**Kick-off: cart-towing tunnel robot**

Our dealers serve plants and warehouses where people still push castor carts by hand. They want a low, tape-guided robot that drives under a cart, couples to it unaided, tows it and lets it go. We plan 150 a year.

**Carts already in use**
- 550 mm clear between the castors; frame beams 320 mm above the floor.
- A towing socket on the centre line, 34 to 36 mm bore, mouth 285 mm above the floor. At least 25 mm of engagement. The socket may stand 5 mm off the robot's line.

**Work**
- Tow 500 kg, cart included, on the cart's own castors. At least 40 m/min on the straight.
- 24 V supply and 400 W of traction power, to suit the dealers' chargers.
- The coupling takes a 2 kN horizontal jolt.
- Follow tape curves of 1.3 m radius with a cart and 1.1 m empty. Cross 3° ramps empty.
- Four hours between charges, half of them under way with a cart.

**Size**
- At most 1.6 m long, for the goods lifts, and 150 kg.

**Safety and recovery**
- Built to ISO 3691-4, guarding people in both directions of travel. Stop within 0.8 m from full speed, cart coupled.
- A power cut must not couple or uncouple a cart.
- A stranded robot can be parted from its cart and pushed aside by hand.

**Service**
- Dealers work with hand tools. One person changes the batteries, lifting nothing over 25 kg. Worn wheels come off without taking the drive out.
- Floors are indoors and mopped daily; keep splash off the electrics.

**Our shop**
We are sheet-metal workers. The press brake bends up to 1.2 m, and we have no injection moulds.

## Design

**Pulling 500 kg with a light robot**

I start with the pull. With the robot at 120 kg, an acceleration of 0.3 m/s² and a rolling resistance of 0.02, it is 620 × (0.3 + 0.2) ≈ 310 N, of which 250 N passes the coupling. On polyurethane tyres with a grip of 0.6, that needs 310 / 0.6 = 517 N, or 53 kg, on the driven wheels.

The neatest layout would drive and steer one front wheel. But with steering and pin ahead of the batteries, the front carries at most about 54 kg, and the cart's pull at 295 mm height takes off another 250 × 295 / 775 = 95 N. That leaves (530 − 95) × 0.6 = 261 N, which is too little.

Two rear wheels with a motor each would steer without a front drive. Gearbox, motor, brake and encoder are 60 + 154 = 214 mm long, though, and two sets don't fit end to end in the 310 mm between the tyres. Set ahead of the axle, one would need 113 mm where the battery bay leaves 105. So I buy one transaxle with a differential and let a free front wheel steer. The axle carries about 32 kg of the battery drawer, 16 kg of its own and 18 kg of the frame: 66 kg against 53.

The 400 W motor gives 1.74 N m at 2,200 rpm. Through 30:1 at 90 % that is 47 N m, or 470 N at the 200 mm wheels, and 0.75 m/s. The axle tubes sit in milled aluminium saddles under two welded bearers. Each drive wheel comes off sideways through a 206 mm hatch.

Steering the 100 mm front wheel on the spot takes about 530 N × 0.7 × 10 mm ≈ 4 N m, with the grip taken high to be safe. A stepper with 5:1 planetary and 4:1 spur gearing gives 15 N m. The stem turns in two opposed angular contact bearings in a turned housing. The lock is 70° empty and 50° towing.

**A pin that may miss its socket**

The coupling is a 30 mm pin that rises 50 mm from the deck to 315 mm. Its nose tapers to 20 mm, so it finds a 34 mm socket that stands 7 mm off.

A motor-driven screw could push the pin up, but under a missed socket it would stall. Instead a spring lifts the pin, with about 155 N at the top, and a roller on a crank disc only pulls it down or lets it rise. At the top the roller stands 5 mm clear of the yoke, so a polyurethane buffer takes the blow.

The spring loads the crank with just under 6 N m. A brake on the motor holds 10 N m there, so the pin stays put in a power cut.

For the 2 kN jolt at 295 mm, the bushes are centred at 187 and 235 mm. The upper one carries 2,000 × 108 / 48 = 4,500 N, or 7.5 MPa over 30 × 20 mm. The pin is hollow there, with a 19 mm bore for the spring, and sees 2,000 × 60 / 2,210 mm³ = 54 MPa. It is 42CrMo4, hardened, ground and chromed, because it rubs in steel sockets all day.

**44 kg of battery under a 265 mm deck**

Two 12 V, 70 Ah AGM batteries weigh 21.8 kg each. They can't come out upwards under a cart, so they ride in a drawer to the left. Its slides travel 424 mm, which brings the inner battery 28 mm clear of the wall for lifting.

Height is tight: floor at 28 mm, tray at 45, lids at 227, clamp rod at 246, deck underside at 260. A ladder frame of 30 mm tube under the batteries would push the rod to 273. So the floor is a 3 mm sheet, and the frame is a folded tub, 446 mm wide and 1,000 mm long, which suits our brake. A 4 mm spine carries steering and pin; webs lead the pull into the floor.

With the drawer out the robot tips: about 48 kg acts 309 mm outside the line between front and left wheels, against 72 kg some 90 mm inside it. An acetal roller under the tray catches it. The right wheel then still lifts by an estimated 6 mm, and through the open differential the drive brake loses its hold, so batteries are changed on level floor only. That rule is too little with 44 kg hanging out, so a pair of rubber chocks, 20 mm high, is to come with each robot; the model doesn't have them yet. They slide under its side, which stands 25 mm off the floor, and hold the loaded left wheel from front and back before the drawer is opened.

**Making 150**

Frame pieces are laser cut and bent in S355, welded in a jig and powder coated. Decks, door, console and the plates under the electronics are aluminium 5052, cut by the same laser.

Nose and tail share one bumper and one brow, so 300 of each justify simple forming tools. They are vacuum formed in 3 mm ABS, which asks for 1.5° of draft and rounded edges, then routed. Pockets, vents and covers with undercuts or thin ribs are sintered in PA12, which needs no tool.

Scanners, safety controller, drivers, slides and latches are bought. Each end has a scanner, so reversing is guarded like driving forward.

All motors stand on the chassis, and the drawer has its own plug with 2 mm of float. No electric lead crosses a moving joint. Power and signals pass the battery bay high along the right wall in separate grommets. Arches, well walls and a shelf part the wheels from the electrics.

Assembly runs from the welded frame: axle from below, wheels from the sides, steering from below, pin unit from above, then the wired plates, both ends, the drawer and the decks. A dealer lifts the decks with one hexagon key.

**Against the brief**

- **Cart's passage:** met. Over door, latches and wheel covers the robot is 456 mm wide, about 47 mm clear a side. The highest point with the pin down is the main switch's knob at 272 mm, 48 mm under the beams. The deck passes 20 mm under the socket.
- **Engagement and offset:** met in size, with 30 mm, of which 12 mm is the tapered nose, and 7 mm. Whether the spring can push a loaded cart those few millimetres sideways is to be tested.
- **500 kg, 24 V, 400 W:** met in the sums above on a dry floor. With the cart's pull on the axle, the robot needs a grip of 310 / 742 = 0.42; that has to be measured on a freshly mopped floor, and the acceleration lowered if it falls short.
- **Speed:** met on the straight, at 45 m/min. The differential is open and a curve unloads the inner wheel, so beyond 15° of lock I limit towing to 0.3 m/s and 0.1 m/s². At 50° the drive then needs an estimated 230 N of the 360 N that the inner wheel's grip allows, which is to be tested.
- **2 kN jolt:** met at bushes and pin, which bear about 140 MPa and yield at about 750 MPa; the spine round the pin's opening is to be worked out and tested.
- **Curves:** met empty, not shown with a cart. The tape sensor sits 945 mm ahead of the axle and can follow 1.15 m at 50° and 0.99 m at 70°. One pin lets the cart swing, however. In the 1.3 m curve it travels 26° off the robot's line, and a cart on swivel castors tends to trail that way until one touches the flank. We must ask the dealers which castors are fixed, work out the swing and, if they touch, add a guide that limits it.
- **3° ramp:** met. A crest leaves 5 mm under the drawer's roller, and a ramp's foot about 4 mm under the anti-tip skids.
- **Four hours:** to be tested. Driving takes about 136 W half the time and the electronics perhaps 80 W. Half of 1,680 Wh then lasts 5.7 hours.
- **Length:** met, 1.4 m.
- **Mass:** to be weighed. I calculate with 120 kg, but a tally of pieces points to about 133. Both are under 150.
- **Stopping:** to be tested. The brake gives 300 N and rolling 122 N, so about 0.4 m plus reaction time.
- **ISO 3691-4:** to be tested, once the risk assessment and the performance levels of the safety functions are worked out.
- **Power cut:** met by the pin's brake.
- **Recovery:** missed with flat batteries. A handle frees the drive brake, and a key lowers the pin while the batteries hold charge; after that the pin needs the charger. Before release it must get a hand pull that draws the yoke down, away from the roller of the braked crank, and holds it there. Its way to a place that can be reached under a cart, a lever for the spring's 265 N and the friction, and the catch have to be worked out. The model doesn't have this hand pull yet. The steering has no hand release, so pushing the robot off its last arc is to be tested, and a release added if it can't be pushed clear.
- **Uncoupling under full pull:** the crank needs an estimated 12.5 of its 13 N m. This is the thinnest margin in the design and the first thing to try. Unless the measured friction is clearly lower, the pin motor needs a higher gear ratio.
- **Battery change:** met in weight, with 21.8 kg as the heaviest lift.
- **Wheels:** met for the drive wheels, through their hatches. The steered wheel drops out below, but its bolt can be drawn inside the well only with the steering at about 65°, with some 1 mm to spare. That is to be tested; if the welding scatter takes it up, the well wall needs a hole for the bolt, with a plug to keep splash out.
- **Splash:** walls are in place; to be tested.
- **Shop limits:** met. The longest bend is 1,000 mm, and nothing that we make is injection moulded.

design.py (build123d, millimetres) builds the pieces and their assembly, and ends with product, the parts list, where each made piece names the folder of its shop programs. Its other words: bodies: what moves as one, the first standing still; joins: how the copies of a body hold; joints: a tree, each at 0 in the pose drawn; stops: copies that meet at the end of a range; couples: gears, screws, belts and cables; followers: pushed along until they touch; rolls: how it runs on the floor; springs: their two ends; cables: drawn only; order: each copy with the way it comes from, and how far; show: about six seconds of the product at work; along: threaded on before the wire is fixed; carries: the load of its use; yearly: how many are made in a year; spec: the ratings, loads, sizes and flows of such a product; drives: what moves each axis; tools: tool points with their payload; unit: two parts of one bought reducer or screw. Part 1 of 5:

FILE: design.py
"""Tunnel tug: a tape-guided robot that drives under a castor cart and tows it by a rising pin. The nose points to -y."""
import functools
import math

from build123d import *


# ---- Envelope and axes
HALF, TUB_END, NOSE_LENGTH = 225, 500, 200
CLEAR, DECK = 25, 265
STEER_Y, PIN_Y, AXLE_Y = -405, -71, 370
TRACK, WHEEL_D, STEERED_D = 360, 200, 100
STEER_RANGE, STEER_STOP, STROKE = 70, 75, 50

# ---- Standard parts
CLEARANCE = {3: 3.4, 4: 4.5, 5: 5.5, 6: 6.6, 8: 9, 12: 12.2}
PITCH = {3: 0.5, 4: 0.7, 5: 0.8, 6: 1, 8: 1.25, 12: 1.75}
CAP_HEAD = {3: (5.5, 2.5), 4: (7, 3), 5: (8.5, 4), 6: (10, 5), 8: (13, 6), 12: (18, 10)}  # head, key
BUTTON_HEAD = {3: (5.7, 1.65, 2), 4: (7.6, 2.2, 2.5), 5: (9.5, 2.75, 3), 6: (10.5, 3.3, 4)}  # head, height, key
SUNK_HEAD = {4: (8.96, 2.5), 5: (11.2, 3)}  # head, key
CLINCH = {4: (5.4, 7.9, 2), 5: (6.4, 8.7, 2), 6: (8.7, 11, 4)}  # shank, body, height
WELD_NUT = {5: (7, 10, 4), 6: (8, 11, 5), 8: (10.5, 14, 6.5)}  # DIN 929: hole, flats, height
STANDOFF = {3: 4.2, 4: 7.1}
STANDOFF_H, STUD_LENGTH = 10, 12
DOWEL, DOWEL_SEAT, DOWEL_PRESS, DOWEL_PLAY = (6, 12), 8, 0.03, 0.1  # locating dowels, pressed to the floor of a blind hole
GROMMET, SMALL_GROMMET = (24, 30, 36), (16, 20, 24)  # bore, hole, rim

# ---- Frame: 2 to 4 mm steel, bent at a radius of one thickness
T, THIN = 3, 2
STEEL_SHEET = "EN 10149-2 S355MC sheet"
TUB_HALF, LIP, END_LIP, DECK_T = 223, 24, 18, 5
INNER, FLOOR, TUB_TOP = TUB_HALF - T, CLEAR + T, DECK - DECK_T
BAY_FRONT, BAY_REAR, SILL, LINTEL = -44, 262, 37, 251  # the battery bay and its door opening
JAMB, JAMB_LOW = 17, 104  # above the slides the opening leaves a jamb for each latch
STEER_WELL = (120, 186, STEER_Y + 33)  # floor opening: width, length, middle
WELL_END, WELL_LAP, WELL_WAY = STEER_Y + 127, 15, (-52, 108)  # the walls round the steered wheel, and the way of its motor's lead
AXLE_WELL = 420  # the floor is open from the battery bay to the tail
ARCH_R, ARCH_FACET = WHEEL_D / 2 + 7, 30  # the wheel arches, bent in facets of so many degrees
HATCH_D, HATCH_FOOT = WHEEL_D + 6, 160  # each drive wheel comes off through the side wall
WHEEL_COVER, WHEEL_COVER_Z, WHEEL_COVER_HOLES = (208, 178), 119, (192, 146)
SHELF_LENGTH = 48  # closes the axle's well ahead of the heat plate
DECK_SEAM, DECK_GAP, DECK_SCREW_X = BAY_FRONT + 11, 1, 209
FRONT_DECK_ROWS, REAR_DECK_ROWS = (-470, -265, -60), (0, 235, 470)
LIFTING_Y = 420  # four M8 threads for eye bolts, plugged flush with the deck
NOSE_WAYS = [(x, 216) for x in (-60, 0, 60)]  # cable ways through the end bulkheads
BAY_WAYS = [(198, 194), (198, 231)]  # power below, signals above
CABLE_HOLDER, POWER_HOLDERS, SIGNAL_HOLDERS, BEARER_HOLDER = (26, 35), (130,), (-290, -75, 130, 390), (127, 292)  # the window; places along the right wall
SPINE_HALF, SPINE_T, SPINE_TOP, SPINE_LOW = 66, 4, 190, 130
SPINE_UNDER = SPINE_TOP - SPINE_T
WEB_LENGTH, WEB_LAP = 70, 40
SKID_AT, SKID_D, SKID_H = (192, -430), 50, 19

# ---- Battery drawer
BATTERY, BATTERY_GAP, BATTERY_PLAY = (173, 260, 180), 8, 1  # BCI group 34, with the usual height of its lid; 200 is the most over the terminals
BAY_Y, PACK_X = (BAY_FRONT + BAY_REAR) / 2, -BATTERY_GAP / 2  # the middle of the bay, and of the two batteries
SLIDE, SLIDE_TRAVEL, SLIDE_FRONT, SLIDE_Z, SLIDE_SCREWS = (400, 53, 19), 424, -216, 77, (-180, -20, 140)  # length, height, depth
SIDE_ROOM = SLIDE[2] + 0.5  # before coating; a 19 mm slide takes 19.0 to 19.8 between wall and tray, and is drawn filling it
FALL = 6  # the slides fall toward the door, and bring the support roller nearer the floor as the drawer comes out
FALL_ANGLE = math.asin(FALL / SLIDE_TRAVEL)
SUPPORT_CLEAR = 14  # with the drawer shut the roller clears the crest of a ramp; with it out the robot settles onto the roller
SUPPORT, SUPPORT_X, SUPPORT_PIN = (26, 26, 8.2), -203, (8, 30, 6, 11)  # the roller's diameter, width and bore; its shoulder screw: shoulder and thread
SUPPORT_Z, SUPPORT_GAP, SUPPORT_ENDS, SUPPORT_STUDS = SUPPORT_CLEAR + SUPPORT[0] / 2, 26.8, (-219, -155), (-178, -164)
SUPPORT_CHAMFER = 3
SUPPORT_NOTCH = (56, -168)  # in the tub's sill and floor: width, inner end
TRAY_Z, TRAY_WIDTH, TRAY_SIDE, TRAY_END = SILL + FALL + 2, BAY_REAR - BAY_FRONT - 2 * SIDE_ROOM, 60, 204
TRAY_WINDOW = (120, 180)  # under each battery
BATTERY_Z = TRAY_Z + THIN
POST_HALF = BATTERY[0] + BATTERY_GAP / 2 + BATTERY_PLAY  # a post stands at each end of the batteries
POST_WIDTH, POST_TOP, POST_FOOT, POST_STUDS = 80, 168, POST_HALF + 28, (2 * POST_HALF + 36, 60)
STRAP, STRAP_PAD = (340, 50, 12), (160, 40, 3)  # a channel on two rubber strips
STRAP_ROD, STRAP_ROD_Z, KNURLED_NUT = (6, 205), TRAY_Z - CLINCH[6][2], (24, 5)  # a rod between the batteries draws it down on any lid up to 186 high
STRAP_Z = BATTERY_Z + BATTERY[2] + STRAP_PAD[2]
BATTERY_STOPS = 2 * POST_HALF + STANDOFF[4], 210
POLE, POLE_D, POLE_TOP, LUG_T = (60, 112), 16, BATTERY[2] + 6, 3  # M6 terminals, from the middle of the case and from its foot
POLE_X, POLE_Z = (BATTERY[0] + BATTERY_GAP) / 2 - POLE[0], BATTERY_Z + POLE_TOP + LUG_T / 2
PLUG, PLUG_Z, PLUG_HOLES = (21, 44, 24), 130, 44  # each half of the connector that the drawer closes as it goes home
PLUG_PIN, PLUG_FLOAT, PLUG_BUSH = (6, 16), 2, (6, T + 0.2, 13)  # its coned guide pins catch 4 to each side; the wall's half floats on two flanged bushes
DOOR, DOOR_T, DOOR_Z = (310, 222), 4, 144
DRAWER_SCREWS = [(y, z) for y in (-90, 90) for z in (SLIDE_Z - 16, SLIDE_Z + 16)]
LATCH_AT, LATCH_D, LATCH_LENGTH, LATCH_SQUARE, TONGUE = (112, 205), 19, 16, 8, (36, 16, 2.5)  # the tongue's reach, width and thickness
GRIP, GRIP_AT = (36, 136), (12, 172)  # the upright slot in the left side

# ---- Nose and tail, from the face of the end bulkhead; the tail repeats the nose
CROWN_R, CORNER_R, FLANK_R = 1000, 120, 800
WALL, EDGE_R, DRAFT = 3, 6, 1.5
LEAN = math.tan(math.radians(DRAFT))
BUMPER_TOP, BROW_LOW, SLOPE = 132, 170, 15
SLOT_FLOOR = BUMPER_TOP + THIN
POCKET_FLOOR, POCKET_MOUTH, POCKET_WAIST, POCKET_BACK = 100, (48, 68), (44, 47), -96  # half widths at floor and top
POCKET_KNEE, LINER = -155, 2.5
CHIN = [(99, CLEAR), (82, 42), (52, 44), (52, 78)]
TRIM = [(78, BROW_LOW - THIN), (67, 184)]
CHIN_BACK, CHIN_SCREW, TRIM_BACK, TRIM_SCREW = -188, (85, 33), -190, (62, 176)
CORNER_WAY = 40  # lamps and vents face this far to the side
LAMP = [(-35, 180), (-8, 178), (41, 186), (41, 214), (-35, 198)]
VENT = [(-30, 49), (44, 56), (52, 79), (-39, 68)]
WINDOW_R, SEAM, BACKING = 3.5, 0.5, 4
LAMP_BOARD, LAMP_BOARD_AT, LAMP_BOARD_HOLES, PCB = (64, 18), (3, 192, 100), 56, 1.6  # across, height, out from the corner's centre
SLOT_SCREWS = [(137, -165), (63, -115), (194, -80)]
SIDE_EYE_SIZE, SIDE_EYE_HEX = (25, 60, 15), (22, 46, 56)  # across, ahead of the wall, threaded behind it; its hexagon, for a socket from the front: flats, from, to
SIDE_EYE, RISER, RISER_D = (190, 153), (0, -36), SMALL_GROMMET[2] + 2
BELLY_TOP, BELLY_FRONT, BELLY_INSET = 47, -180, 14
BELLY_BOLT, FLOOR_BOLT, ROOF_BOLT, PANEL_BOLTS = (150, 64), (90, 152), (170, 183), [(35, 244), (175, 244)]  # in the end bulkhead
FLANGE_HALF = 190
CHEEK_X, CHEEK_TIP, CHEEK_BOLTS = 104, -168, [(118, 210), (118, 240)]  # the cheeks that carry the brow
CHEEK_FLANGE = (130, 196, 249)  # outer, lower and upper edge
PANEL_INSET, PANEL_LENGTH, PANEL_OPENING = 8.5, 208, 30
PANEL_STUDS = [(70, -186), (183, -128), (203, -25)]
DISPLAY_AT, DISPLAY_GLASS, DISPLAY_BEZEL, DISPLAY_STUDS = (-73, -91), (155, 96), (167, 108), (110, 128)
DISPLAY_DEPTH = 20
STOP_AT, BUTTONS_AT, PANEL_HOLE = (84, -124), [(124, -92), (124, -129)], 22.3  # 22 mm panel devices
TAIL_STOP_AT, CHARGE_AT, RELEASE_AT, KEY_AT = (0, -140), (62, -95), (0, -88), (62, -145)
MAIN_SWITCH_AT, ISOLATOR, ISOLATOR_KNOB, ISOLATOR_SCREWS = (-150, -55), (58, 42), 46, 46  # outboard of the cheek, where the brow is deep and empty; its body's side and depth
ISOLATOR_STUDS, ISOLATOR_STUD, LUG_SPLAY = 26, (8, 16), 11  # two studs on its back; their lugs point at the cheek's grommet
LUG, LUG_BARREL = (12.5, 2, 21), (6.8, 9)  # ring lug 10 mm2, M8: width, thickness, reach; diameter, length
CHEEK_WAY = (-41, 206)  # the main switch's leads pass the left cheek
SCANNER_Y, SCANNER_Z, SCANNER_SIDE, SCANNER_HOLES = -140, 75, 80, 56
STAND_HALF, STAND_FOOT, STAND_LENGTH, STAND_SCREWS = 45, 74, 72, (126, 44)
SPOT_Z, SPOT_PIVOT_Y, SPOT_LENS = 59, -160, (68, 17)
TAPE_Y, TAPE_SENSOR, TAPE_SCREW_X = -75, (165, 35, 19), 72
JUNCTION, JUNCTION_Y, JUNCTION_HOLES, JUNCTION_STANDOFF_H = (150, 62), -81, (140, 52), 6
# The brow's leads end in the front row, each on the side away from its device, so that they reach with the brow lifted by a hand's breadth
FRONT_PLUGS = {"right lamp": -57, "stop": -40, "start": -19, "reset": 3, "display": 38, "left lamp": 57}
PLUG_PEGS, PEG_D, PEG_INSET = {"reset": 4.7, "start": 7.7}, 3, 4.6  # these two headers have a pair of pegs, the others one
REAR_PLUGS, REAR_ROW = {"left sensor": -58, "scanner": -39, "spot": -23, "tape": -10, "trunk": 10, "safety": 32, "right sensor": 58}, 23
ANTENNA_AT, ANTENNA = (185, -60), (28, 10, 45)  # behind the nose's plastic flank: foot, rod, height

# ---- Steering, on its axis
MODULE, GEAR_TEETH, PINION_TEETH, BACKLASH = 2, 72, 18, 0.15
PINION_Y = MODULE * (GEAR_TEETH + PINION_TEETH) / 2
FORK_T, FORK_BEND, FORK_GAP, FORK_WIDTH, FORK_TOP, STEM_PCD = 5, 1.5, 64, 62, 113, 46
STEER_BEARING, STEER_SEAL = (25, 52, 15), (32, 52, 7)
LOWER_BEARING_Z, UPPER_BEARING_Z, HOUSING_LOW, HOUSING_TOP = 132, 179, 123, 194
HOUSING_PCD, HOUSING_PILOT, HOUSING_FLANGE = 82, 62, 12
GEAR_SEAT, GEAR_LOW, GEAR_TOP, GEAR_WEB, STEM_TOP = 22, 202, 216, 212, 221
GEAR_KEY, GEAR_KEY_Z, PINION_KEY, PINION_KEY_Z = (6, 14), 201.5, (5, 20), 203  # DIN 6885: width, length
PINION_BORE, PINION_TOP, MAGNET = 14, 217, (6, 2.5)
STOP_R, STOP_DOWEL, STOP_POST, MAGNET_HOLDER = 54, (8, 18), (8, 12), (12, 6)
STOP_VENT = 5  # the smaller hole behind the shoulder of the stop dowel's seat
STOP_ANGLE = STEER_STOP + 2 * math.degrees(math.asin((STOP_DOWEL[0] + STOP_POST[0]) / 4 / STOP_R))
NEMA23_HOLES, NEMA23_PILOT = 47.14, 38.1
COVER_R, COVER_NOSE_R, COVER_TOP, COVER_WALL = 80, 42, 226.5, 2.5
COVER_SCREWS, ANGLE_SENSOR_EARS = [(48, -72), (46, 110)], 46
STEERED_WIDTH, STEERED_HUB_D, STEERED_BOSS, WHEEL_BEARING = 40, 82, (45, 45), (15, 35, 11)  # the boss: diameter, length over the bearings
PRESS = 0.012  # bearing seats are N7
OUT = (STEER_BEARING[1] - PRESS) / 2
TIGHT, IN = (STEER_BEARING[0] + 0.01) / 2, (STEER_BEARING[0] - 0.02) / 2  # the lower ring is pressed on; the upper one slides
STEM_SPACER = (25.2, 32, UPPER_BEARING_Z - LOWER_BEARING_Z - STEER_BEARING[2])  # faced to suit its housing, so that the nut clamps solid and the pair runs without play
# turned outlines, as (radius, height)
HOUSING_OUTSIDE = [(32, HOUSING_LOW), (33, HOUSING_LOW + 1), (33, SPINE_UNDER - HOUSING_FLANGE), (50, SPINE_UNDER - HOUSING_FLANGE),
                   (50, SPINE_UNDER), (HOUSING_PILOT / 2, SPINE_UNDER), (HOUSING_PILOT / 2, HOUSING_TOP - 1), (HOUSING_PILOT / 2 - 1, HOUSING_TOP)]
HOUSING_BORE = [(OUT + 0.5, HOUSING_TOP), (OUT, HOUSING_TOP - 0.5), (OUT, UPPER_BEARING_Z), (OUT - 3, UPPER_BEARING_Z),
                (OUT - 3, LOWER_BEARING_Z + STEER_BEARING[2]), (OUT, LOWER_BEARING_Z + STEER_BEARING[2]), (OUT, HOUSING_LOW + 1), (OUT + 0.5, HOUSING_LOW)]
STEM_PILOT = [(9.45, FORK_TOP - 4), (9.95, FORK_TOP - 3.5), (9.95, FORK_TOP), (31, FORK_TOP)]
STEM_SHANK = [(31, FORK_TOP + 8), (STEER_SEAL[0] / 2, FORK_TOP + 8), (STEER_SEAL[0] / 2, LOWER_BEARING_Z - 1), (STEER_SEAL[0] / 2 - 0.5, LOWER_BEARING_Z), (TIGHT, LOWER_BEARING_Z),
              (TIGHT, LOWER_BEARING_Z + STEER_BEARING[2]), (IN, LOWER_BEARING_Z + STEER_BEARING[2]), (IN, HOUSING_TOP - 1.5), (IN - 0.5, HOUSING_TOP - 1), (GEAR_SEAT / 2 - 0.01, HOUSING_TOP - 1), (GEAR_SEAT / 2 - 0.01, GEAR_WEB - 3), (10, GEAR_WEB - 2), (10, STEM_TOP - 0.8), (9.2, STEM_TOP)]
GEAR_R, PINION_R = MODULE * (GEAR_TEETH + 2) / 2, MODULE * (PINION_TEETH + 2) / 2
GEAR_HUB = [(16, HOUSING_TOP), (16, HOUSING_TOP + 2), (20, HOUSING_TOP + 6), (20, GEAR_LOW), (GEAR_R, GEAR_LOW)]
GEAR_DISH = [(66, GEAR_TOP), (62, GEAR_WEB), (GEAR_SEAT / 2 + 0.5, GEAR_WEB), (GEAR_SEAT / 2, GEAR_WEB - 0.5), (GEAR_SEAT / 2, HOUSING_TOP)]
PINION_OUTSIDE = [(13, SPINE_TOP), (14, SPINE_TOP + 1), (14, GEAR_LOW - 1), (PINION_R, GEAR_LOW - 1), (PINION_R, PINION_TOP)]
HUB_HALF, SPACER_D, SPACER_BORE = STEERED_BOSS[1] / 2, 20, 15.2
SLEEVE = (12.2, WHEEL_BEARING[0] - 0.05, FORK_GAP - 0.6)  # short of the fork, so that the bolt clamps spacers and inner rings

# ---- Tow pin, on its axis and raised
PIN_D, PIN_PLAY, PIN_BORE, PIN_BORE_TOP = 30, 0.05, 19, 266  # 30 f7 with its chrome, for the cart's 34 to 36 mm socket
PIN_TOP, PIN_LOW, PIN_SPIGOT, PIN_NOSE = DECK + STROKE, 151, 25, (5, 12)  # the nose's cone draws in a socket that stands 7 off centre
YOKE_TOP, YOKE_T, YOKE_HALF, YOKE_FRONT, YOKE_REAR = 164, 8, 36, -35, 20
CIRCLIP = (23.9, 1.3)  # groove for DIN 471 25 x 1.2
BUFFER, ROLLER_LIFT = (30.5, 42, 12), 5  # the pin rises against its buffer, and the roller lifts off the yoke
BUSH_SEAT, BUSH, WIPER = 34, (30, 34.05, 20), (30, 38, 5)  # the seat is H7, in which wrapped bushes close to 30.00 to 30.08
WIPER_Z = DECK - PIN_NOSE[1] - 1 - WIPER[2]  # its lip stays below the nose of the lowered pin
PIN_SEAL, SENSOR_SEAL, SEAL_GAP = (32, 47, 6), (12.2, 26, 6), 4.5  # foam rings under the deck, drawn as free
SPIGOT_LOW, BUSH_TOP, BARREL_D, BARREL_TOP = YOKE_TOP + BUFFER[2], WIPER_Z - 2, 46, TUB_TOP - SEAL_GAP
LOWER_BUSH_Z, UPPER_BUSH_Z = SPIGOT_LOW + 1, BUSH_TOP - BUSH[2]
BUSH_SPACER = (PIN_D + 1, BUSH_SEAT - 0.2, UPPER_BUSH_Z - LOWER_BUSH_Z - BUSH[2])
PIN_FLANGE_TOP, PIN_FLANGE_HALF, PIN_FLANGE_FRONT, PIN_FLANGE_REAR = 206, 60, -67, 23.5
PIN_BOLTS, PIN_DOWEL, BRACKET_SCREW = [(49, 11), (49, -56)], (49, -22), (26, -45)
PIN_WELLS, PIN_WELL_PLAY = [(80, -66), (64, -200)], 2  # the spine's opening for the bracket and for the motor: width, front end; what the unit has to spare on each side as it goes down
GUIDE_SPOTS, GUIDE_D, GUIDE_SEAT = [(-29, -8), (29, 8)], 10, 3  # two rods carry the spring's seat, and the first keeps the yoke from turning
LIMIT_AT, LIMIT_GAP, LIMIT_LENGTH = (29, -16), 6, 50
ROLLER_D, ROLLER_WIDTH, CAM_R, CAM_T, CAM_FACE, CAM_HUB = 16, 11, 35, 8, -36, (28, 10)
CAM_BORE, CAM_KEY, CAM_KEY_Y, CRANK = 14, (5, 14), -45.5, (STROKE + ROLLER_LIFT) / 2
CAM_Z = YOKE_TOP + ROLLER_LIFT + ROLLER_D / 2 - CRANK
BRACKET_FACE, BRACKET_HALF, BRACKET_LOW, BRACKET_T = -61, PIN_WELLS[0][0] / 2 - PIN_WELL_PLAY, 117, 4
SPRING_SEAT, SEAT_PLATE, SEAT_PLATE_Y = 70, (2 * BRACKET_HALF, 46, 4), -5
SPRING_D, SPRING_WIRE, SPRING_FREE, SPRING_COILS, SPRING_ROD = 18, 2.5, 265, 48, 12  # 2.2 N/mm: 265 N with the pin down, 155 N with it up
CART_SENSOR_AT, CART_SENSOR = (46, -215), (12, 84)
PIN_R, GROOVE_TOP = (PIN_D - PIN_PLAY) / 2, YOKE_TOP - YOKE_T
PIN_HEAD = [(PIN_R, PIN_TOP - PIN_NOSE[1]), (PIN_R - PIN_NOSE[0], PIN_TOP)]
PIN_FOOT = [(PIN_SPIGOT / 2 - 0.5, PIN_LOW), (PIN_SPIGOT / 2 + 0.02, PIN_LOW + 1), (PIN_SPIGOT / 2 + 0.02, YOKE_TOP), (PIN_R - 0.5, YOKE_TOP), (PIN_R, YOKE_TOP + 1.5)]
CAM_LENGTH = CAM_T + CAM_HUB[1]
CAM_OUTSIDE = [(CAM_R, 0), (CAM_R, CAM_T), (CAM_HUB[0] / 2, CAM_T), (CAM_HUB[0] / 2, CAM_LENGTH - 0.5), (CAM_HUB[0] / 2 - 0.5, CAM_LENGTH)]
CAM_INSIDE = [(CAM_BORE / 2 + 0.5, CAM_LENGTH), (CAM_BORE / 2, CAM_LENGTH - 0.5), (CAM_BORE / 2, 0)]

# ---- Drive axle, from its middle
WHEEL_WIDTH, HUB_D, HUB_BOSS, HUB_LENGTH, HUB_BORE, HUB_KEY = 50, 178, 50, 40, 20, (6, 32)
HUB_X = (TRACK - WHEEL_WIDTH) / 2
TUBE_D, TUBE_END, AXLE_BEARING, AXLE_SEAL = 50, 149, (25, 42, 9), (25, 42, 7)
CASE_LEFT, CASE_RIGHT, CASE_WALL, DIFFERENTIAL_X = -105, -45, 4, -75
COUNTER_AT, MOTOR_AT = (63.6, 33.8), (66, -15.1)  # y and z from the axle
FIRST_STAGE, SECOND_STAGE = (1, 14, 84), (2, 12, 60)  # module and teeth: 6 x 5 = 30:1
MOTOR_D, MOTOR_LENGTH, BRAKE, ENCODER = 80, 104, (76, 32), (50, 18)
LEVER_AT, LEVER_ARM, LEVER_SWING = 27, 75, 10  # the brake's hand release: its pivot behind the motor, its arm, and the degrees that free the brake
AXLE_BEARINGS_X = (-140, CASE_LEFT - 7, CASE_RIGHT - 2, 131)
SADDLE_X, SADDLE_BOLT_Y, SADDLE_DOWEL_Y, SADDLE_PLAY, SADDLE_LEAD, SADDLE_BRIDGE = 130, 35, 20, 0.2, 1, 11
SADDLE_SEAT = (TUBE_D + SADDLE_PLAY) / 2  # half width and depth
SADDLE, SADDLE_PARTING = (30, 94, SADDLE_SEAT + SADDLE_BRIDGE), (WHEEL_D - SADDLE_PLAY) / 2  # length along the axle, width, height; where the halves meet
SADDLE_LINER, LINER_GROOVE = (28, 20, 5), (24, 4)  # the rubber is squeezed by 0.8, and presses the axle against the upper seat with about 1.6 kN
AXLE_FLOAT, SADDLE_WASHER = 2, (8.4, 21, 4)  # the right saddle follows the axle so far to each side, for the weldment's scatter
SADDLE_HOLE, DOWEL_SLOT = 8 + 2 * AXLE_FLOAT, (DOWEL[0] + 0.3, DOWEL[0] + 0.3 + 2 * AXLE_FLOAT)
BEARER_WIDTH, BEARER_LOW, BEARER_TOP = 36, (WHEEL_D + TUBE_D) / 2 + SADDLE_BRIDGE, 194

# ---- Controls
HEAT_PLATE, HEAT_PLATE_Y, HEAT_FLANGE, HEAT_ROWS = (295, 186, 3), 403, 17, (-81, 63)  # its flanges close the wheel arches
HEAT_WAYS = [(-28, 77), (0, 73), (100, 77)]  # the motor's lead; the brake release; brake and encoder
TRACTION_DRIVER, CONTACTOR, FUSE, BRANCH_UNIT = (100, 150, 36), (40, 66, 50), (26, 96, 28), (22, 62, 24)
DRIVER_POLES, CONTACTOR_POLES, FUSE_POLES, BRANCH_POLES = (60, 100), 24, 44, 20
HEAT_FRONT, HEAT_REAR = -45, 25  # the two rows of small units
DRIVER_AT, FUSE_AT, CONTACTORS_AT = (-72, -10), (105, -10), [(68, HEAT_REAR), (68, HEAT_FRONT)]
BRANCH_FUSES_AT, CHARGE_FUSE_AT, DIODE_AT = [(0, HEAT_FRONT), (28, HEAT_FRONT)], (28, HEAT_REAR), (0, HEAT_REAR)
SIDE_PLATE, SIDE_PLATE_AT, SIDE_PLATE_HOLES = (114, 380, 3), (140, -280), (94, 360)
SIDE_PLATE_Z = CLEAR + STANDOFF_H
STEP_DRIVER, STEP_DRIVERS_Y, SOUNDER, SOUNDER_Y = (76, 118, 34), (-105, 35), (40, 56, 26), 140
BOARD, BOARD_Y, BOARD_HOLES = (104, 150), -95, (94, 140)
PLUG_ROWS = {-44: ("upper limit", "cart sensor", "steering driver", "pin driver", "sounder", "lower limit", "tag reader"),
             44: ("nose", "safety bus", "tail", "traction", "radio", "safety", "supply")}
BOARD_PLUGS = {name: (x, 19 * (k - 3)) for x, row in PLUG_ROWS.items() for k, name in enumerate(row)}
HOOD, HOOD_WALL, TIE_RAIL = (66, 148, 19), 2, 44  # the cover over the board's circuit; its sides rise into rails to which the leads are tied
RAIL_LENGTH, RAIL_Y, RAIL_SCREWS = 196, 80, 150  # top-hat rail EN 60715, 35 x 7.5
RAIL_UNITS = {"converter": (0, 32, 100), "safety": (51.5, 68, 110), "outputs": (97, 22.5, 110), "radio": (123.5, 30, 80), "terminals": (157, 36, 48)}  # place, width, height
TAG_READER, TAG_Y, TAG_SCREWS = (64, 64, 26), -190, 52
TAG_WINDOW, TAG_PLATE, TAG_PLATE_HOLES = 104, (136, 112, 5), (118, 90)  # the reader stands on plastic, with 20 free of steel all round

BASE = (Align.CENTER, Align.CENTER, Align.MIN)
CUT = Mode.SUBTRACT
UP, DOWN, RIGHT, LEFT, AFT, FORE = (0, 0, 1), (0, 0, -1), (1, 0, 0), (-1, 0, 0), (0, 1, 0), (0, -1, 0)
SLOPED = Location((0, 0, DECK), (SLOPE, 0, 0))  # the console's top face
CORNER_X = 101.2
CORNER_Y = CROWN_R - NOSE_LENGTH - math.sqrt((CROWN_R - CORNER_R) ** 2 - CORNER_X ** 2)


# ---- Drawing aids
def aim(at, way=UP):
    """A place whose z axis points along way."""
    return Plane(origin=at, z_dir=way, x_dir=(0, 1, 0) if abs(way[0]) > 0.99 else Vector(1, 0, 0) - Vector(way) * way[0]).location


def both(*spots):
    """Each spot on the left and on the right."""
    return [(side * x, *rest) for x, *rest in spots for side in (-1, 1)]


def grid(width, length, x=0, y=0):
    return [(u, v) for v in span(length, y) for u in span(width, x)]


def circle(d, count, start=45):
    return [(d / 2 * math.cos(a), d / 2 * math.sin(a)) for a in (math.radians(start + 360 * k / count) for k in range(count))]


def level(spots, z):
    return [(x, y, z) for x, y in spots]


def across(spots, y):
    return [(x, y, z) for x, z in spots]


def outline(half):
    """A symmetric outline from its right half."""
    return [*half, *[(-x, y) for x, y in reversed(half)]]


def mirrored(half):
    """A symmetric open line from its right half, from left to right."""
    return [*[(-x, y) for x, y in reversed(half)], *half]


def holes(spots, d, depth, way=DOWN):
    with Locations(*[aim(spot, way) for spot in spots]):
        Cylinder(d / 2, depth, align=BASE, mode=CUT)


def sunk_holes(spots, d, depth, way=DOWN):
    """Holes for ISO 10642 screws."""
    head = SUNK_HEAD[d][0] / 2
    holes(spots, CLEARANCE[d], depth, way)
    with Locations(*[aim(spot, way) for spot in spots]):
        Cone(head, 1, head - 1, align=BASE, mode=CUT)


def post(at, d, length, way=UP, mode=Mode.ADD):
    with Locations(aim(at, way)):
        Cylinder(d / 2, length, align=BASE, mode=mode)


def block(xs, ys, zs, radius=0, mode=Mode.ADD):
    """A box between two x, y and z, with rounded upright edges."""
    with BuildSketch(Plane.XY.offset(min(zs))) as sketch:
        with Locations((sum(xs) / 2, sum(ys) / 2)):
            size = abs(xs[1] - xs[0]), abs(ys[1] - ys[0])
            RectangleRounded(*size, radius) if radius else Rectangle(*size)
    extrude(sketch.sketch, amount=abs(zs[1] - zs[0]), dir=UP, mode=mode)


def span(size, middle=0):
    return middle - size / 2, middle + size / 2


def shape(points, radius=0, grow=0):
    with BuildSketch() as sketch:
        turn = sum(a[0] * b[1] - b[0] * a[1] for a, b in zip(points, [*points[1:], points[0]]))
        Polygon(*(points if turn > 0 else points[::-1]), align=None)
        if grow:
            offset(amount=grow, kind=Kind.INTERSECTION)
        if radius:
            fillet(sketch.vertices(), radius + grow)
    return sketch.sketch


def oblong(size, radius, x=0, y=0):
    with BuildSketch() as sketch:
        with Locations((x, y)):
            RectangleRounded(*size, radius)
    return sketch.sketch


def strip(points, thick, bend=1):
    """The section of bent sheet. Its outside follows the points, with the metal on their left; the bends' inner radius is given in thicknesses."""
    tight, wide = bend * thick, (bend + 1) * thick
    points = [Vector(p) for p in points]
    ways = [(b - a).normalized() for a, b in zip(points, points[1:])]
    lefts = [Vector(-w.Y, w.X) for w in ways]
    other = [p + (a + b) * (thick / (1 + a.dot(b))) for p, a, b in zip(points, [lefts[0], *lefts], [*lefts, lefts[-1]])]
    with BuildSketch() as sketch:
        add(shape([(p.X, p.Y) for p in (*points, *other[::-1])]))
        for k in range(1, len(points) - 1):
            radii = (wide, tight) if ways[k - 1].cross(ways[k]).Z > 0 else (tight, wide)
            for corner, radius in zip((points[k], other[k]), radii):
                fillet(sketch.vertices().sort_by_distance(corner)[0], radius)
    return sketch.sketch


def along_x(section, start, end, mode=Mode.ADD):
    """Extrudes a section drawn in (y, z)."""
    extrude(Plane.YZ.offset(start).location * section, amount=end - start, dir=RIGHT, mode=mode)


def along_y(section, start, end, mode=Mode.ADD):
    """Extrudes a section drawn in (x, z)."""
    extrude(Plane.XZ.offset(-start).location * section, amount=end - start, dir=AFT, mode=mode)


def along_z(section, start, end, mode=Mode.ADD):
    extrude(Pos(0, 0, start) * section, amount=end - start, dir=UP, mode=mode)


def turned(profile, mode=Mode.ADD):
    """Revolves (radius, z) about z."""
    revolve(Plane.XZ.location * shape(profile), axis=Axis.Z, mode=mode)


def capsule(width, length, x=0, y=0):
    """A slot along y, by its overall size."""
    with BuildSketch() as sketch:
        with Locations((x, y)):
            SlotOverall(length, width, rotation=90)
    return sketch.sketch


def key_depth(width):
    """DIN 6885: depth in the shaft, depth in the hub."""
    return {3: (1.8, 1.4), 5: (3, 2.3), 6: (3.5, 2.8)}[width]


def hub_keyway(bore, width, zs):
    block((0, bore / 2 + key_depth(width)[1]), span(width), zs, mode=CUT)


def shaft_keyway(d, key, z):
    along_x(capsule(*key, 0, z), d / 2 - key_depth(key[0])[0], d, CUT)


def teeth(module, count, phase=0, backlash=BACKLASH):
    """Involute spur teeth of 20 degrees; one points along +x at phase 0."""
    pitch = module * count / 2
    base, root, tip = pitch * math.cos(math.radians(20)), pitch - 1.25 * module, pitch + module
    involute = lambda r: math.tan(a := math.acos(min(base / r, 1))) - a
    half = lambda r: (math.pi * module / 2 - backlash) / 2 / pitch + involute(pitch) - involute(r)
    polar = lambda r, a: (r * math.cos(a), r * math.sin(a))
    foot = max(base, root + 0.3 * module)
    radii = [foot + (tip - foot) * k / 4 for k in range(5)]
    spread = half(foot) + 0.18 * module / root
    edges = []
    for k in range(count):
        a, step = math.radians(phase) + 2 * math.pi * k / count, 2 * math.pi / count
        edges += [Edge.make_line(polar(root, a - spread), polar(foot, a - half(foot))), Edge.make_spline([Vector(polar(r, a - half(r))) for r in radii]),
                  Edge.make_three_point_arc(polar(tip, a - half(tip)), polar(tip, a), polar(tip, a + half(tip))),
                  Edge.make_spline([Vector(polar(r, a + half(r))) for r in radii[::-1]]), Edge.make_line(polar(foot, a + half(foot)), polar(root, a + spread)),
                  Edge.make_line(polar(root, a + spread), polar(root, a + step - spread))]
    return Face(Wire(edges))


# ---- Frame
DECK_SPOTS = both(*[(DECK_SCREW_X, y) for y in FRONT_DECK_ROWS + REAR_DECK_ROWS])
SKID_SPOTS = both(SKID_AT)
LIFTING_SPOTS = grid(2 * DECK_SCREW_X, 2 * LIFTING_Y)
COVER_SPOTS = grid(*WHEEL_COVER_HOLES, 0, WHEEL_COVER_Z)
SLIDE_SPOTS = [(x * math.cos(FALL_ANGLE), SLIDE_Z + x * math.sin(FALL_ANGLE)) for x in SLIDE_SCREWS]
PLATE_SPOTS = [spot for x, y in both(SIDE_PLATE_AT) for spot in grid(*SIDE_PLATE_HOLES, x, y)]
TAG_SPOTS, TAG_PLATE_SPOTS = grid(TAG_SCREWS, TAG_SCREWS), grid(*TAG_PLATE_HOLES, 0, TAG_Y)
HOUSING_SPOTS = circle(HOUSING_PCD, 4)
STEER_MOTOR_SPOTS = grid(NEMA23_HOLES, NEMA23_HOLES, 0, PINION_Y)
STOP_SPOTS = both((STOP_R * math.sin(math.radians(STOP_ANGLE)), -STOP_R * math.cos(math.radians(STOP_ANGLE))))


def make_tub():
    bay, jamb = (BAY_REAR - BAY_FRONT) / 2, (BAY_REAR - BAY_FRONT) / 2 - JAMB
    with BuildPart() as tub:
        along_y(strip(mirrored([(TUB_HALF, CLEAR), (TUB_HALF, TUB_TOP), (TUB_HALF - LIP, TUB_TOP)]), T), -TUB_END, TUB_END)
        along_x(Pos(BAY_Y, 0) * shape(outline([(bay, SILL), (bay, JAMB_LOW), (jamb, JAMB_LOW), (jamb, LINTEL)]), 3), -TUB_HALF, -INNER, CUT)
        block((-HALF - 10, SUPPORT_NOTCH[1]), span(SUPPORT_NOTCH[0], BAY_Y), (CLEAR, SILL + T), 5, CUT)
        along_z(capsule(*STEER_WELL[:2], 0, STEER_WELL[2]), CLEAR, FLOOR, CUT)
        block(span(AXLE_WELL), (BAY_REAR + T + 2, TUB_END), (CLEAR, FLOOR), 5, CUT)
        block(span(2 * TUB_HALF), (AXLE_Y, TUB_END), (CLEAR, FLOOR + T), mode=CUT)
        for x in span(TUB_HALF + INNER):
            block(span(T, x), (AXLE_Y, TUB_END), (CLEAR, FLOOR + T))
        holes([(-TUB_HALF, AXLE_Y, WHEEL_D / 2)], HATCH_D, 2 * TUB_HALF, RIGHT)
        block(span(2 * TUB_HALF), span(HATCH_FOOT, AXLE_Y), (CLEAR, WHEEL_D / 2), mode=CUT)
        holes([(-TUB_HALF, AXLE_Y + y, z) for y, z in COVER_SPOTS], CLINCH[5][0], 2 * TUB_HALF, RIGHT)
        block(span(TAG_WINDOW), span(TAG_WINDOW, TAG_Y), (CLEAR, FLOOR), 10, CUT)
        holes(level(TAG_PLATE_SPOTS, FLOOR), CLINCH[4][0], T)
        holes(level(PLATE_SPOTS, FLOOR), STANDOFF[4], T)
        holes(level(SKID_SPOTS, FLOOR), WELD_NUT[6][0], T)
        holes(level(DECK_SPOTS, TUB_TOP), WELD_NUT[5][0], T)
        holes(level(LIFTING_SPOTS, TUB_TOP), WELD_NUT[8][0], T)
    return tub.part


def bulkhead(lip):
    """A wall across the tub, from y = 0 to T, with its top flange toward +y between the tub's lips."""
    neck, shoulder = TUB_HALF - LIP - 0.5, TUB_TOP - 3 * T
    along_y(shape(outline([(INNER - 4, FLOOR), (INNER, FLOOR + 4), (INNER, shoulder)])), 0, T)
    along_x(strip([(lip, TUB_TOP), (0, TUB_TOP), (0, shoulder)], T), -neck, neck)


def make_end_bulkhead():
    with BuildPart() as wall:
        bulkhead(END_LIP)
        holes(across(both(BELLY_BOLT, FLOOR_BOLT, ROOF_BOLT, *CHEEK_BOLTS), 0), WELD_NUT[5][0], T, AFT)
        holes(across(both(*PANEL_BOLTS), 0), CLEARANCE[5], T, AFT)
        holes(across(both(SIDE_EYE), 0), 18, T, AFT)  # tapped M18 x 1
        holes(across(NOSE_WAYS, 0), GROMMET[1], T, AFT)
    return wall.part


def make_bay_bulkhead():
    with BuildPart() as wall:
        bulkhead(LIP)
        holes(across(BAY_WAYS, 0), GROMMET[1], T, AFT)
        holes(across(SLIDE_SPOTS, 0), CLINCH[5][0], T, AFT)
    return wall.part


def make_spine():
    """Carries the steering and the tow pin; its origin is on the steering axis."""
    pin, end = PIN_Y - STEER_Y, BAY_FRONT - T - STEER_Y
    with BuildPart() as spine:
        along_y(strip([(SPINE_HALF, SPINE_LOW), (SPINE_HALF, SPINE_TOP), (-SPINE_HALF, SPINE_TOP), (-SPINE_HALF, SPINE_LOW)], SPINE_T), T - TUB_END - STEER_Y, end)
        for width, front in PIN_WELLS:
            block(span(width), (pin + front, end + 10), (SPINE_UNDER, SPINE_TOP), 4, CUT)
        holes([(0, 0, SPINE_TOP)], HOUSING_PILOT + 0.4, SPINE_T)
        holes(level(HOUSING_SPOTS, SPINE_TOP), CLEARANCE[8], SPINE_T)
        holes([(0, PINION_Y, SPINE_TOP)], NEMA23_PILOT + 0.4, SPINE_T)
        holes(level(STEER_MOTOR_SPOTS, SPINE_TOP), CLEARANCE[5], SPINE_T)
        holes(level(STOP_SPOTS, SPINE_TOP), STOP_POST[0] + 0.1, SPINE_T)
        holes(level(both(*COVER_SCREWS), SPINE_TOP), 4, SPINE_T)
        holes([(CART_SENSOR_AT[0], CART_SENSOR_AT[1] - STEER_Y, SPINE_TOP)], CART_SENSOR[0] + 0.5, SPINE_T)
        holes([(x, pin + y, SPINE_TOP) for x, y in both(*PIN_BOLTS)], WELD_NUT[8][0], SPINE_T)
        holes([(x, pin + y, SPINE_TOP) for x, y in both(PIN_DOWEL)], DOWEL[0] + DOWEL_PLAY, SPINE_T)
    return spine.part


def make_spine_web():
    """Leads the pin's pull from the spine into the floor."""
    top = SPINE_LOW + WEB_LAP
    with BuildPart() as web:
        along_x(shape([(-WEB_LENGTH, FLOOR), (0, FLOOR), (0, top), (WEB_LAP / 2 - WEB_LENGTH, top), (-WEB_LENGTH, SPINE_LOW)]), *span(T))
    return web.part


def make_well_wall():
    """Shuts the steered wheel off from the electrics, and leads its load from the spine into the floor."""
    with BuildPart() as wall:
        block(span(THIN), (T - TUB_END, WELL_END + THIN), (FLOOR, SPINE_LOW + WELL_LAP))
    return wall.part


def make_well_end():
    neck = SPINE_HALF - SPINE_T - 0.2
    with BuildPart() as wall:
        along_y(shape(outline([(SPINE_HALF, FLOOR), (SPINE_HALF, SPINE_LOW - 0.2), (neck, SPINE_LOW - 0.2), (neck, SPINE_UNDER - SPINE_T), (neck - SPINE_T, SPINE_UNDER)])), 0, THIN)
        holes(across([WELL_WAY], 0), SMALL_GROMMET[1], THIN, AFT)
    return wall.part


def make_axle_bearer():
    """A channel that is turned over for the other side: on the left its round dowel holes lie below and locate the axle, on the right its slots."""
    half, high = BEARER_WIDTH / 2, (BEARER_TOP - BEARER_LOW) / 2
    with BuildPart() as bearer:
        along_y(strip([(-half, -high), (half, -high), (half, high), (-half, high)], T), BAY_REAR + T - AXLE_Y, TUB_END - T - AXLE_Y)
        holes([(0, y, high) for y in span(2 * SADDLE_BOLT_Y)], WELD_NUT[8][0], 2 * high)
        holes([(0, y, high) for y in span(2 * SADDLE_DOWEL_Y)], DOWEL[0] + DOWEL_PLAY, T)
        for y in span(2 * SADDLE_DOWEL_Y):
            along_z(Pos(0, y) * Rot(0, 0, 90) * capsule(*DOWEL_SLOT), -high, T - high, CUT)
        holes([(0, HEAT_PLATE_Y - AXLE_Y + row, high) for row in HEAT_ROWS], WELD_NUT[5][0], 2 * high)
    return bearer.part


ARCH_WIDTH, SHELF_HALF = INNER - SADDLE_X - BEARER_WIDTH / 2, SADDLE_X - BEARER_WIDTH / 2


def make_wheel_arch():
    """Welded between a bearer and the side wall, from the battery bay to the end bulkhead; its origin is on the axle."""
    facet, low = math.radians(ARCH_FACET), BEARER_LOW - WHEEL_D / 2
    corners = [(ARCH_R / math.cos(facet / 2) * math.sin(k * facet), ARCH_R / math.cos(facet / 2) * math.cos(k * facet)) for k in (0.5, 1.5)]
    foot = (ARCH_R - low * math.cos(2 * facet)) / math.sin(2 * facet)
    with BuildPart() as arch:
        along_x(strip([*mirrored([*corners, (foot, low)]), (TUB_END - T - AXLE_Y, low)], THIN), *span(ARCH_WIDTH))
    return arch.part


def make_splash_shelf():
    with BuildPart() as plate:
        block(span(2 * SHELF_HALF), (0, SHELF_LENGTH), (-THIN, 0))
    return plate.part


def make_wheel_cover():
    with BuildPart() as cover:
        along_x(oblong(WHEEL_COVER, 6, 0, WHEEL_COVER_Z), -DOOR_T, 0)
        sunk_holes([(-DOOR_T, y, z) for y, z in COVER_SPOTS], 5, DOOR_T, RIGHT)
    return cover.part


def make_tag_plate():
    thick = TAG_PLATE[2]
    with BuildPart() as plate:
        block(span(TAG_PLATE[0]), span(TAG_PLATE[1]), (0, thick), 6)
        sunk_holes(level(TAG_SPOTS + grid(*TAG_PLATE_HOLES), 0), 4, thick, UP)
    return plate.part


def deck(ys, rows, lifting_y):
    block(span(2 * TUB_HALF), ys, (0, DECK_T), 2)
    sunk_holes(level(both(*[(DECK_SCREW_X, y) for y in rows]), DECK_T), 5, DECK_T)
    holes(both((DECK_SCREW_X, lifting_y, DECK_T)), CLEARANCE[8], DECK_T)


def make_front_deck():
    with BuildPart() as plate:
        deck((-TUB_END, DECK_SEAM - DECK_GAP / 2), FRONT_DECK_ROWS, -LIFTING_Y)
        holes([(0, PIN_Y, DECK_T)], PIN_D + 4, DECK_T)
        holes([(*CART_SENSOR_AT, DECK_T)], CART_SENSOR[0] + 2, DECK_T)
    return plate.part


def make_rear_deck():
    with BuildPart() as plate:
        deck((DECK_SEAM + DECK_GAP / 2, TUB_END), REAR_DECK_ROWS, LIFTING_Y)
    return plate.part


SKID_OUTSIDE = [(SKID_D / 2 - 10, 0), (SKID_D / 2, 8), (SKID_D / 2, SKID_H)]
SKID_SEAT, SKID_WASHER = SKID_H - 6, (6.4, 18, 1.6)


def make_skid():
    with BuildPart() as skid:
        turned([(0, 0), *SKID_OUTSIDE, (0, SKID_H)])
        holes([(0, 0, 0)], CLEARANCE[6], SKID_H, UP)
        holes([(0, 0, 0)], SKID_WASHER[1] + 1, SKID_SEAT, UP)
    return skid.part


# ---- Battery drawer, from the middle of the bay
SUPPORT_SPOTS = [(x, 0) for x in SUPPORT_STUDS]


def make_tray():
    half, start = TRAY_WIDTH / 2, 2 * THIN - TUB_HALF
    with BuildPart() as tray:
        along_x(strip([(-half, TRAY_Z + TRAY_SIDE), (-half, TRAY_Z), (half, TRAY_Z), (half, TRAY_Z + TRAY_SIDE)], THIN), start + 2, TRAY_END)
        along_y(strip([(-TUB_HALF, TRAY_Z + TRAY_SIDE), (-TUB_HALF, TRAY_Z), (start + 2, TRAY_Z)], THIN), 10 - half, half - 10)
        for x in span(BATTERY[0] + BATTERY_GAP, PACK_X):
            along_z(oblong(TRAY_WINDOW, 20, x), TRAY_Z, BATTERY_Z, CUT)
        holes([(-TUB_HALF, y, z) for y, z in DRAWER_SCREWS], CLINCH[5][0], THIN, RIGHT)
        holes(across(SLIDE_SPOTS, -half), 5, TRAY_WIDTH, AFT)
        holes(level(grid(*POST_STUDS, PACK_X) + SUPPORT_SPOTS, BATTERY_Z), 5, THIN)
        holes([(PACK_X, 0, BATTERY_Z)], CLINCH[6][0], THIN)
        holes(level(grid(*BATTERY_STOPS, PACK_X), BATTERY_Z), STANDOFF[4], THIN)
    return tray.part


def make_support_bracket():
    """A fork under the tray's outer end. The shoulder screw passes one leg and is drawn against the other."""
    half, low, (outer, inner) = SUPPORT_GAP / 2 + T, SUPPORT_Z - 10, SUPPORT_ENDS
    heel, short = 2 * SUPPORT_X - outer, FLOOR + T
    with BuildPart() as bracket:
        along_x(strip([(half, low), (half, TRAY_Z), (-half, TRAY_Z), (-half, low)], T), outer, inner)
        along_y(shape([(outer, low), (heel, low), (heel + short - low, short), (inner, short), (inner, TRAY_Z + 10), (outer, TRAY_Z + 10)], 4), -half, half, Mode.INTERSECT)
        holes([(SUPPORT_X, -half, SUPPORT_Z)], SUPPORT_PIN[0] + 0.2, T, AFT)
        holes([(SUPPORT_X, half, SUPPORT_Z)], SUPPORT_PIN[2] + 0.2, T, FORE)
        holes(level(SUPPORT_SPOTS, TRAY_Z), CLEARANCE[5], T)
    return bracket.part


def make_support_roller():
    d, width, bore = SUPPORT
    with BuildPart() as roller:
        Cylinder(d / 2, width, align=BASE)
        chamfer(roller.edges().filter_by(GeomType.CIRCLE), SUPPORT_CHAMFER)
        holes([(0, 0, 0)], bore, width, UP)
    return roller.part


def make_battery_post():
    """An end stop for the batteries; the right one carries the drawer's socket."""
    with BuildPart() as upright:
        along_y(strip([(POST_HALF, POST_TOP), (POST_HALF, BATTERY_Z), (POST_FOOT, BATTERY_Z)], T), *span(POST_WIDTH))
        fillet(upright.edges().filter_by(Axis.X).group_by(Axis.Z)[-1], 10)
        holes([(POST_STUDS[0] / 2, y, BATTERY_Z + T) for y in span(POST_STUDS[1])], CLEARANCE[6], T)
        holes([(POST_HALF, 0, z) for z in span(PLUG_HOLES, PLUG_Z)], 4, T, RIGHT)
    return upright.part

def make_strap():
    length, width, height = STRAP
    with BuildPart() as strap:
        along_x(strip([(-width / 2, height), (-width / 2, 0), (width / 2, 0), (width / 2, height)], THIN), *span(length))
        holes([(0, 0, THIN)], CLEARANCE[STRAP_ROD[0]], THIN)
    return strap.part


def make_pad(size):
    with BuildPart() as pad:
        Box(*size, align=BASE)
    return pad.part


def make_door():
    with BuildPart() as door:
        along_x(oblong(DOOR, 6, 0, DOOR_Z), -DOOR_T, 0)
        along_x(capsule(*GRIP, *GRIP_AT), -DOOR_T, 0, CUT)
        sunk_holes([(-DOOR_T, y, z) for y, z in DRAWER_SCREWS], 5, DOOR_T, RIGHT)
        holes([(-DOOR_T, y, z) for y, z in both(LATCH_AT)], LATCH_D + 0.2, DOOR_T, RIGHT)
    return door.part


# ---- Nose and tail
def plan(inset, length=NOSE_LENGTH, back=0):
    """The nose seen from above: a crowned front, two corners and two flanks that run out into the tub's sides."""
    with BuildSketch() as sketch:
        with Locations((0, CROWN_R - length)):
            Circle(CROWN_R - inset)
        for side in (-1, 1):
            with Locations((side * (HALF - FLANK_R), 0)):
                Circle(FLANK_R - inset, mode=Mode.INTERSECT)
        with Locations((0, back)):
            Rectangle(3 * HALF, 3 * length, align=(Align.CENTER, Align.MAX), mode=Mode.INTERSECT)
        fillet(sketch.vertices().sort_by(Axis.Y)[:2], CORNER_R - inset)
    return sketch.sketch


def shell_body(inset, foot, low, top, radius, end):
    """A drafted body that has the full plan at the height foot, from low up to the plane top, with a rounded top edge."""
    with BuildPart() as body:
        extrude(Pos(0, 0, low) * plan(inset + (low - foot) * LEAN, back=20), amount=DECK + 20 - low, dir=UP, taper=DRAFT)
        split(bisect_by=top, keep=Keep.BOTTOM)
        if radius > 0:
            roof = body.faces().filter_by(GeomType.PLANE).sort_by(Axis.Z)[-1]
            fillet([e for e in roof.edges() if e.geom_type != GeomType.LINE], radius)
        split(bisect_by=Plane.XZ.offset(-end), keep=Keep.TOP)
    return body.part


@functools.cache
def bumper_body(inset, low=CLEAR, end=-SEAM):
    return shell_body(inset, CLEAR, low, Plane.XY.offset(BUMPER_TOP - min(inset, WALL)), EDGE_R - inset, end)


@functools.cache
def brow_body(inset, low=BROW_LOW + SEAM, end=-SEAM):
    return shell_body(inset, BROW_LOW, low, Plane(SLOPED).offset(-THIN - inset), EDGE_R - inset, end)


def corner(side):
    """The plane across a corner, through its centre: x runs toward the robot's right, y up, z out of the shell."""
    a = math.radians(CORNER_WAY)
    return Plane((side * CORNER_X, CORNER_Y, 0), x_dir=(math.cos(a), side * math.sin(a), 0), z_dir=(side * math.sin(a), -math.cos(a), 0))


def window(points, side, grow=0, radius=WINDOW_R):
    with BuildPart() as prism:
        extrude(corner(side).offset(80).location * shape([(side * u, z) for u, z in points], radius, grow), amount=60, dir=corner(side).z_dir)
    return prism.part


def pocket_plan(k, grow=0):
    """The scanner pocket from above, at its floor (0) or its top (1)."""
    return outline([(POCKET_MOUTH[k] + grow, -NOSE_LENGTH - 10), (POCKET_MOUTH[k] + grow, 12 - NOSE_LENGTH), (POCKET_WAIST[k] + grow, POCKET_KNEE), (POCKET_WAIST[k] + grow, POCKET_BACK + grow)])


POCKET_NOTCH = outline([(POCKET_MOUTH[0], POCKET_FLOOR), (POCKET_MOUTH[1], SLOT_FLOOR), (POCKET_MOUTH[1], SLOT_FLOOR + 10)])
CHIN_NOTCH = outline([(CHIN[0][0] + 10, CLEAR - 10), *CHIN[1:]])
TRIM_NOTCH = outline([(TRIM[0][0] + 5.5, TRIM[0][1] - 8), TRIM[1]])
NOTCH_DEPTH = 12


def pocket_cut():
    return shape([(x, max(y, NOTCH_DEPTH / 2 - NOSE_LENGTH)) for x, y in pocket_plan(1)], WINDOW_R)


def make_bumper():
    with BuildPart() as shell:
        add(bumper_body(0))
        add(bumper_body(WALL, CLEAR - 1, 1), mode=CUT)
        along_z(pocket_cut(), BUMPER_TOP - 2 * WALL, SLOT_FLOOR, CUT)
        for notch in (POCKET_NOTCH, CHIN_NOTCH):
            along_y(shape(notch, WINDOW_R), -NOSE_LENGTH, NOTCH_DEPTH - NOSE_LENGTH, CUT)
        for side in (-1, 1):
            add(window(VENT, side), mode=CUT)
        holes(level(both(*SLOT_SCREWS), BUMPER_TOP), CLEARANCE[5], WALL)
        holes([(*RISER, BUMPER_TOP)], RISER_D, WALL)
    return shell.part


def panel_opening():
    with BuildSketch() as sketch:
        add(plan(PANEL_OPENING, PANEL_LENGTH, back=20))
        fillet(sketch.vertices().group_by(Axis.Y)[-1], 5)
    return sketch.sketch


def make_brow():
    with BuildPart() as shell:
        add(brow_body(0))
        add(brow_body(WALL, BROW_LOW - 1, 1), mode=CUT)
        extrude(SLOPED * panel_opening(), amount=-THIN - WALL - 1, mode=CUT)
        with Locations(*[SLOPED * Pos(x, y) for x, y in both(*PANEL_STUDS)]):
            Cylinder(CLEARANCE[5] / 2, 2 * (THIN + WALL + 1), mode=CUT)
        along_y(shape(TRIM_NOTCH, WINDOW_R), -NOSE_LENGTH, NOTCH_DEPTH - NOSE_LENGTH, CUT)
        for side in (-1, 1):
            add(window(LAMP, side), mode=CUT)
    return shell.part


def panel():
    """The sloping black plate on the brow, with its top face at z = 0 and a flange that hangs plumb at its rear."""
    a, drop = math.radians(SLOPE), 30
    root = -2 * THIN * math.tan(math.pi / 4 + a / 2)
    along_z(plan(PANEL_INSET, PANEL_LENGTH, back=root), -THIN, 0)
    along_x(strip([(-drop * math.sin(a), -drop * math.cos(a)), (0, 0), (root - 5, 0)], THIN), -FLANGE_HALF, FLANGE_HALF)
    with Locations(*[SLOPED.inverse() * aim(spot, FORE) for spot in across(both(*PANEL_BOLTS), 0)]):
        Cylinder(CLINCH[5][0] / 2, THIN, align=BASE, mode=CUT)
    notch = CHEEK_FLANGE[0] - CHEEK_X + 8, 2 * drop
    with Locations(*[SLOPED.inverse() * Pos(x, 0, CHEEK_FLANGE[2] + 1) for x in span(CHEEK_X + CHEEK_FLANGE[0] - 1)]):
        Box(notch[0], 3 * THIN, notch[1], align=(Align.CENTER, Align.CENTER, Align.MAX), mode=CUT)  # room for the cheeks
    holes(level(both(*PANEL_STUDS), 0), 5, THIN)


def make_console():
    with BuildPart() as plate:
        panel()
        along_z(oblong([size + 1 for size in DISPLAY_BEZEL], 3.5, *DISPLAY_AT), -THIN, 0, CUT)
        holes(level(grid(*DISPLAY_STUDS, *DISPLAY_AT), 0), 5, THIN)
        holes(level([STOP_AT, *BUTTONS_AT], 0), PANEL_HOLE, THIN)
    return plate.part
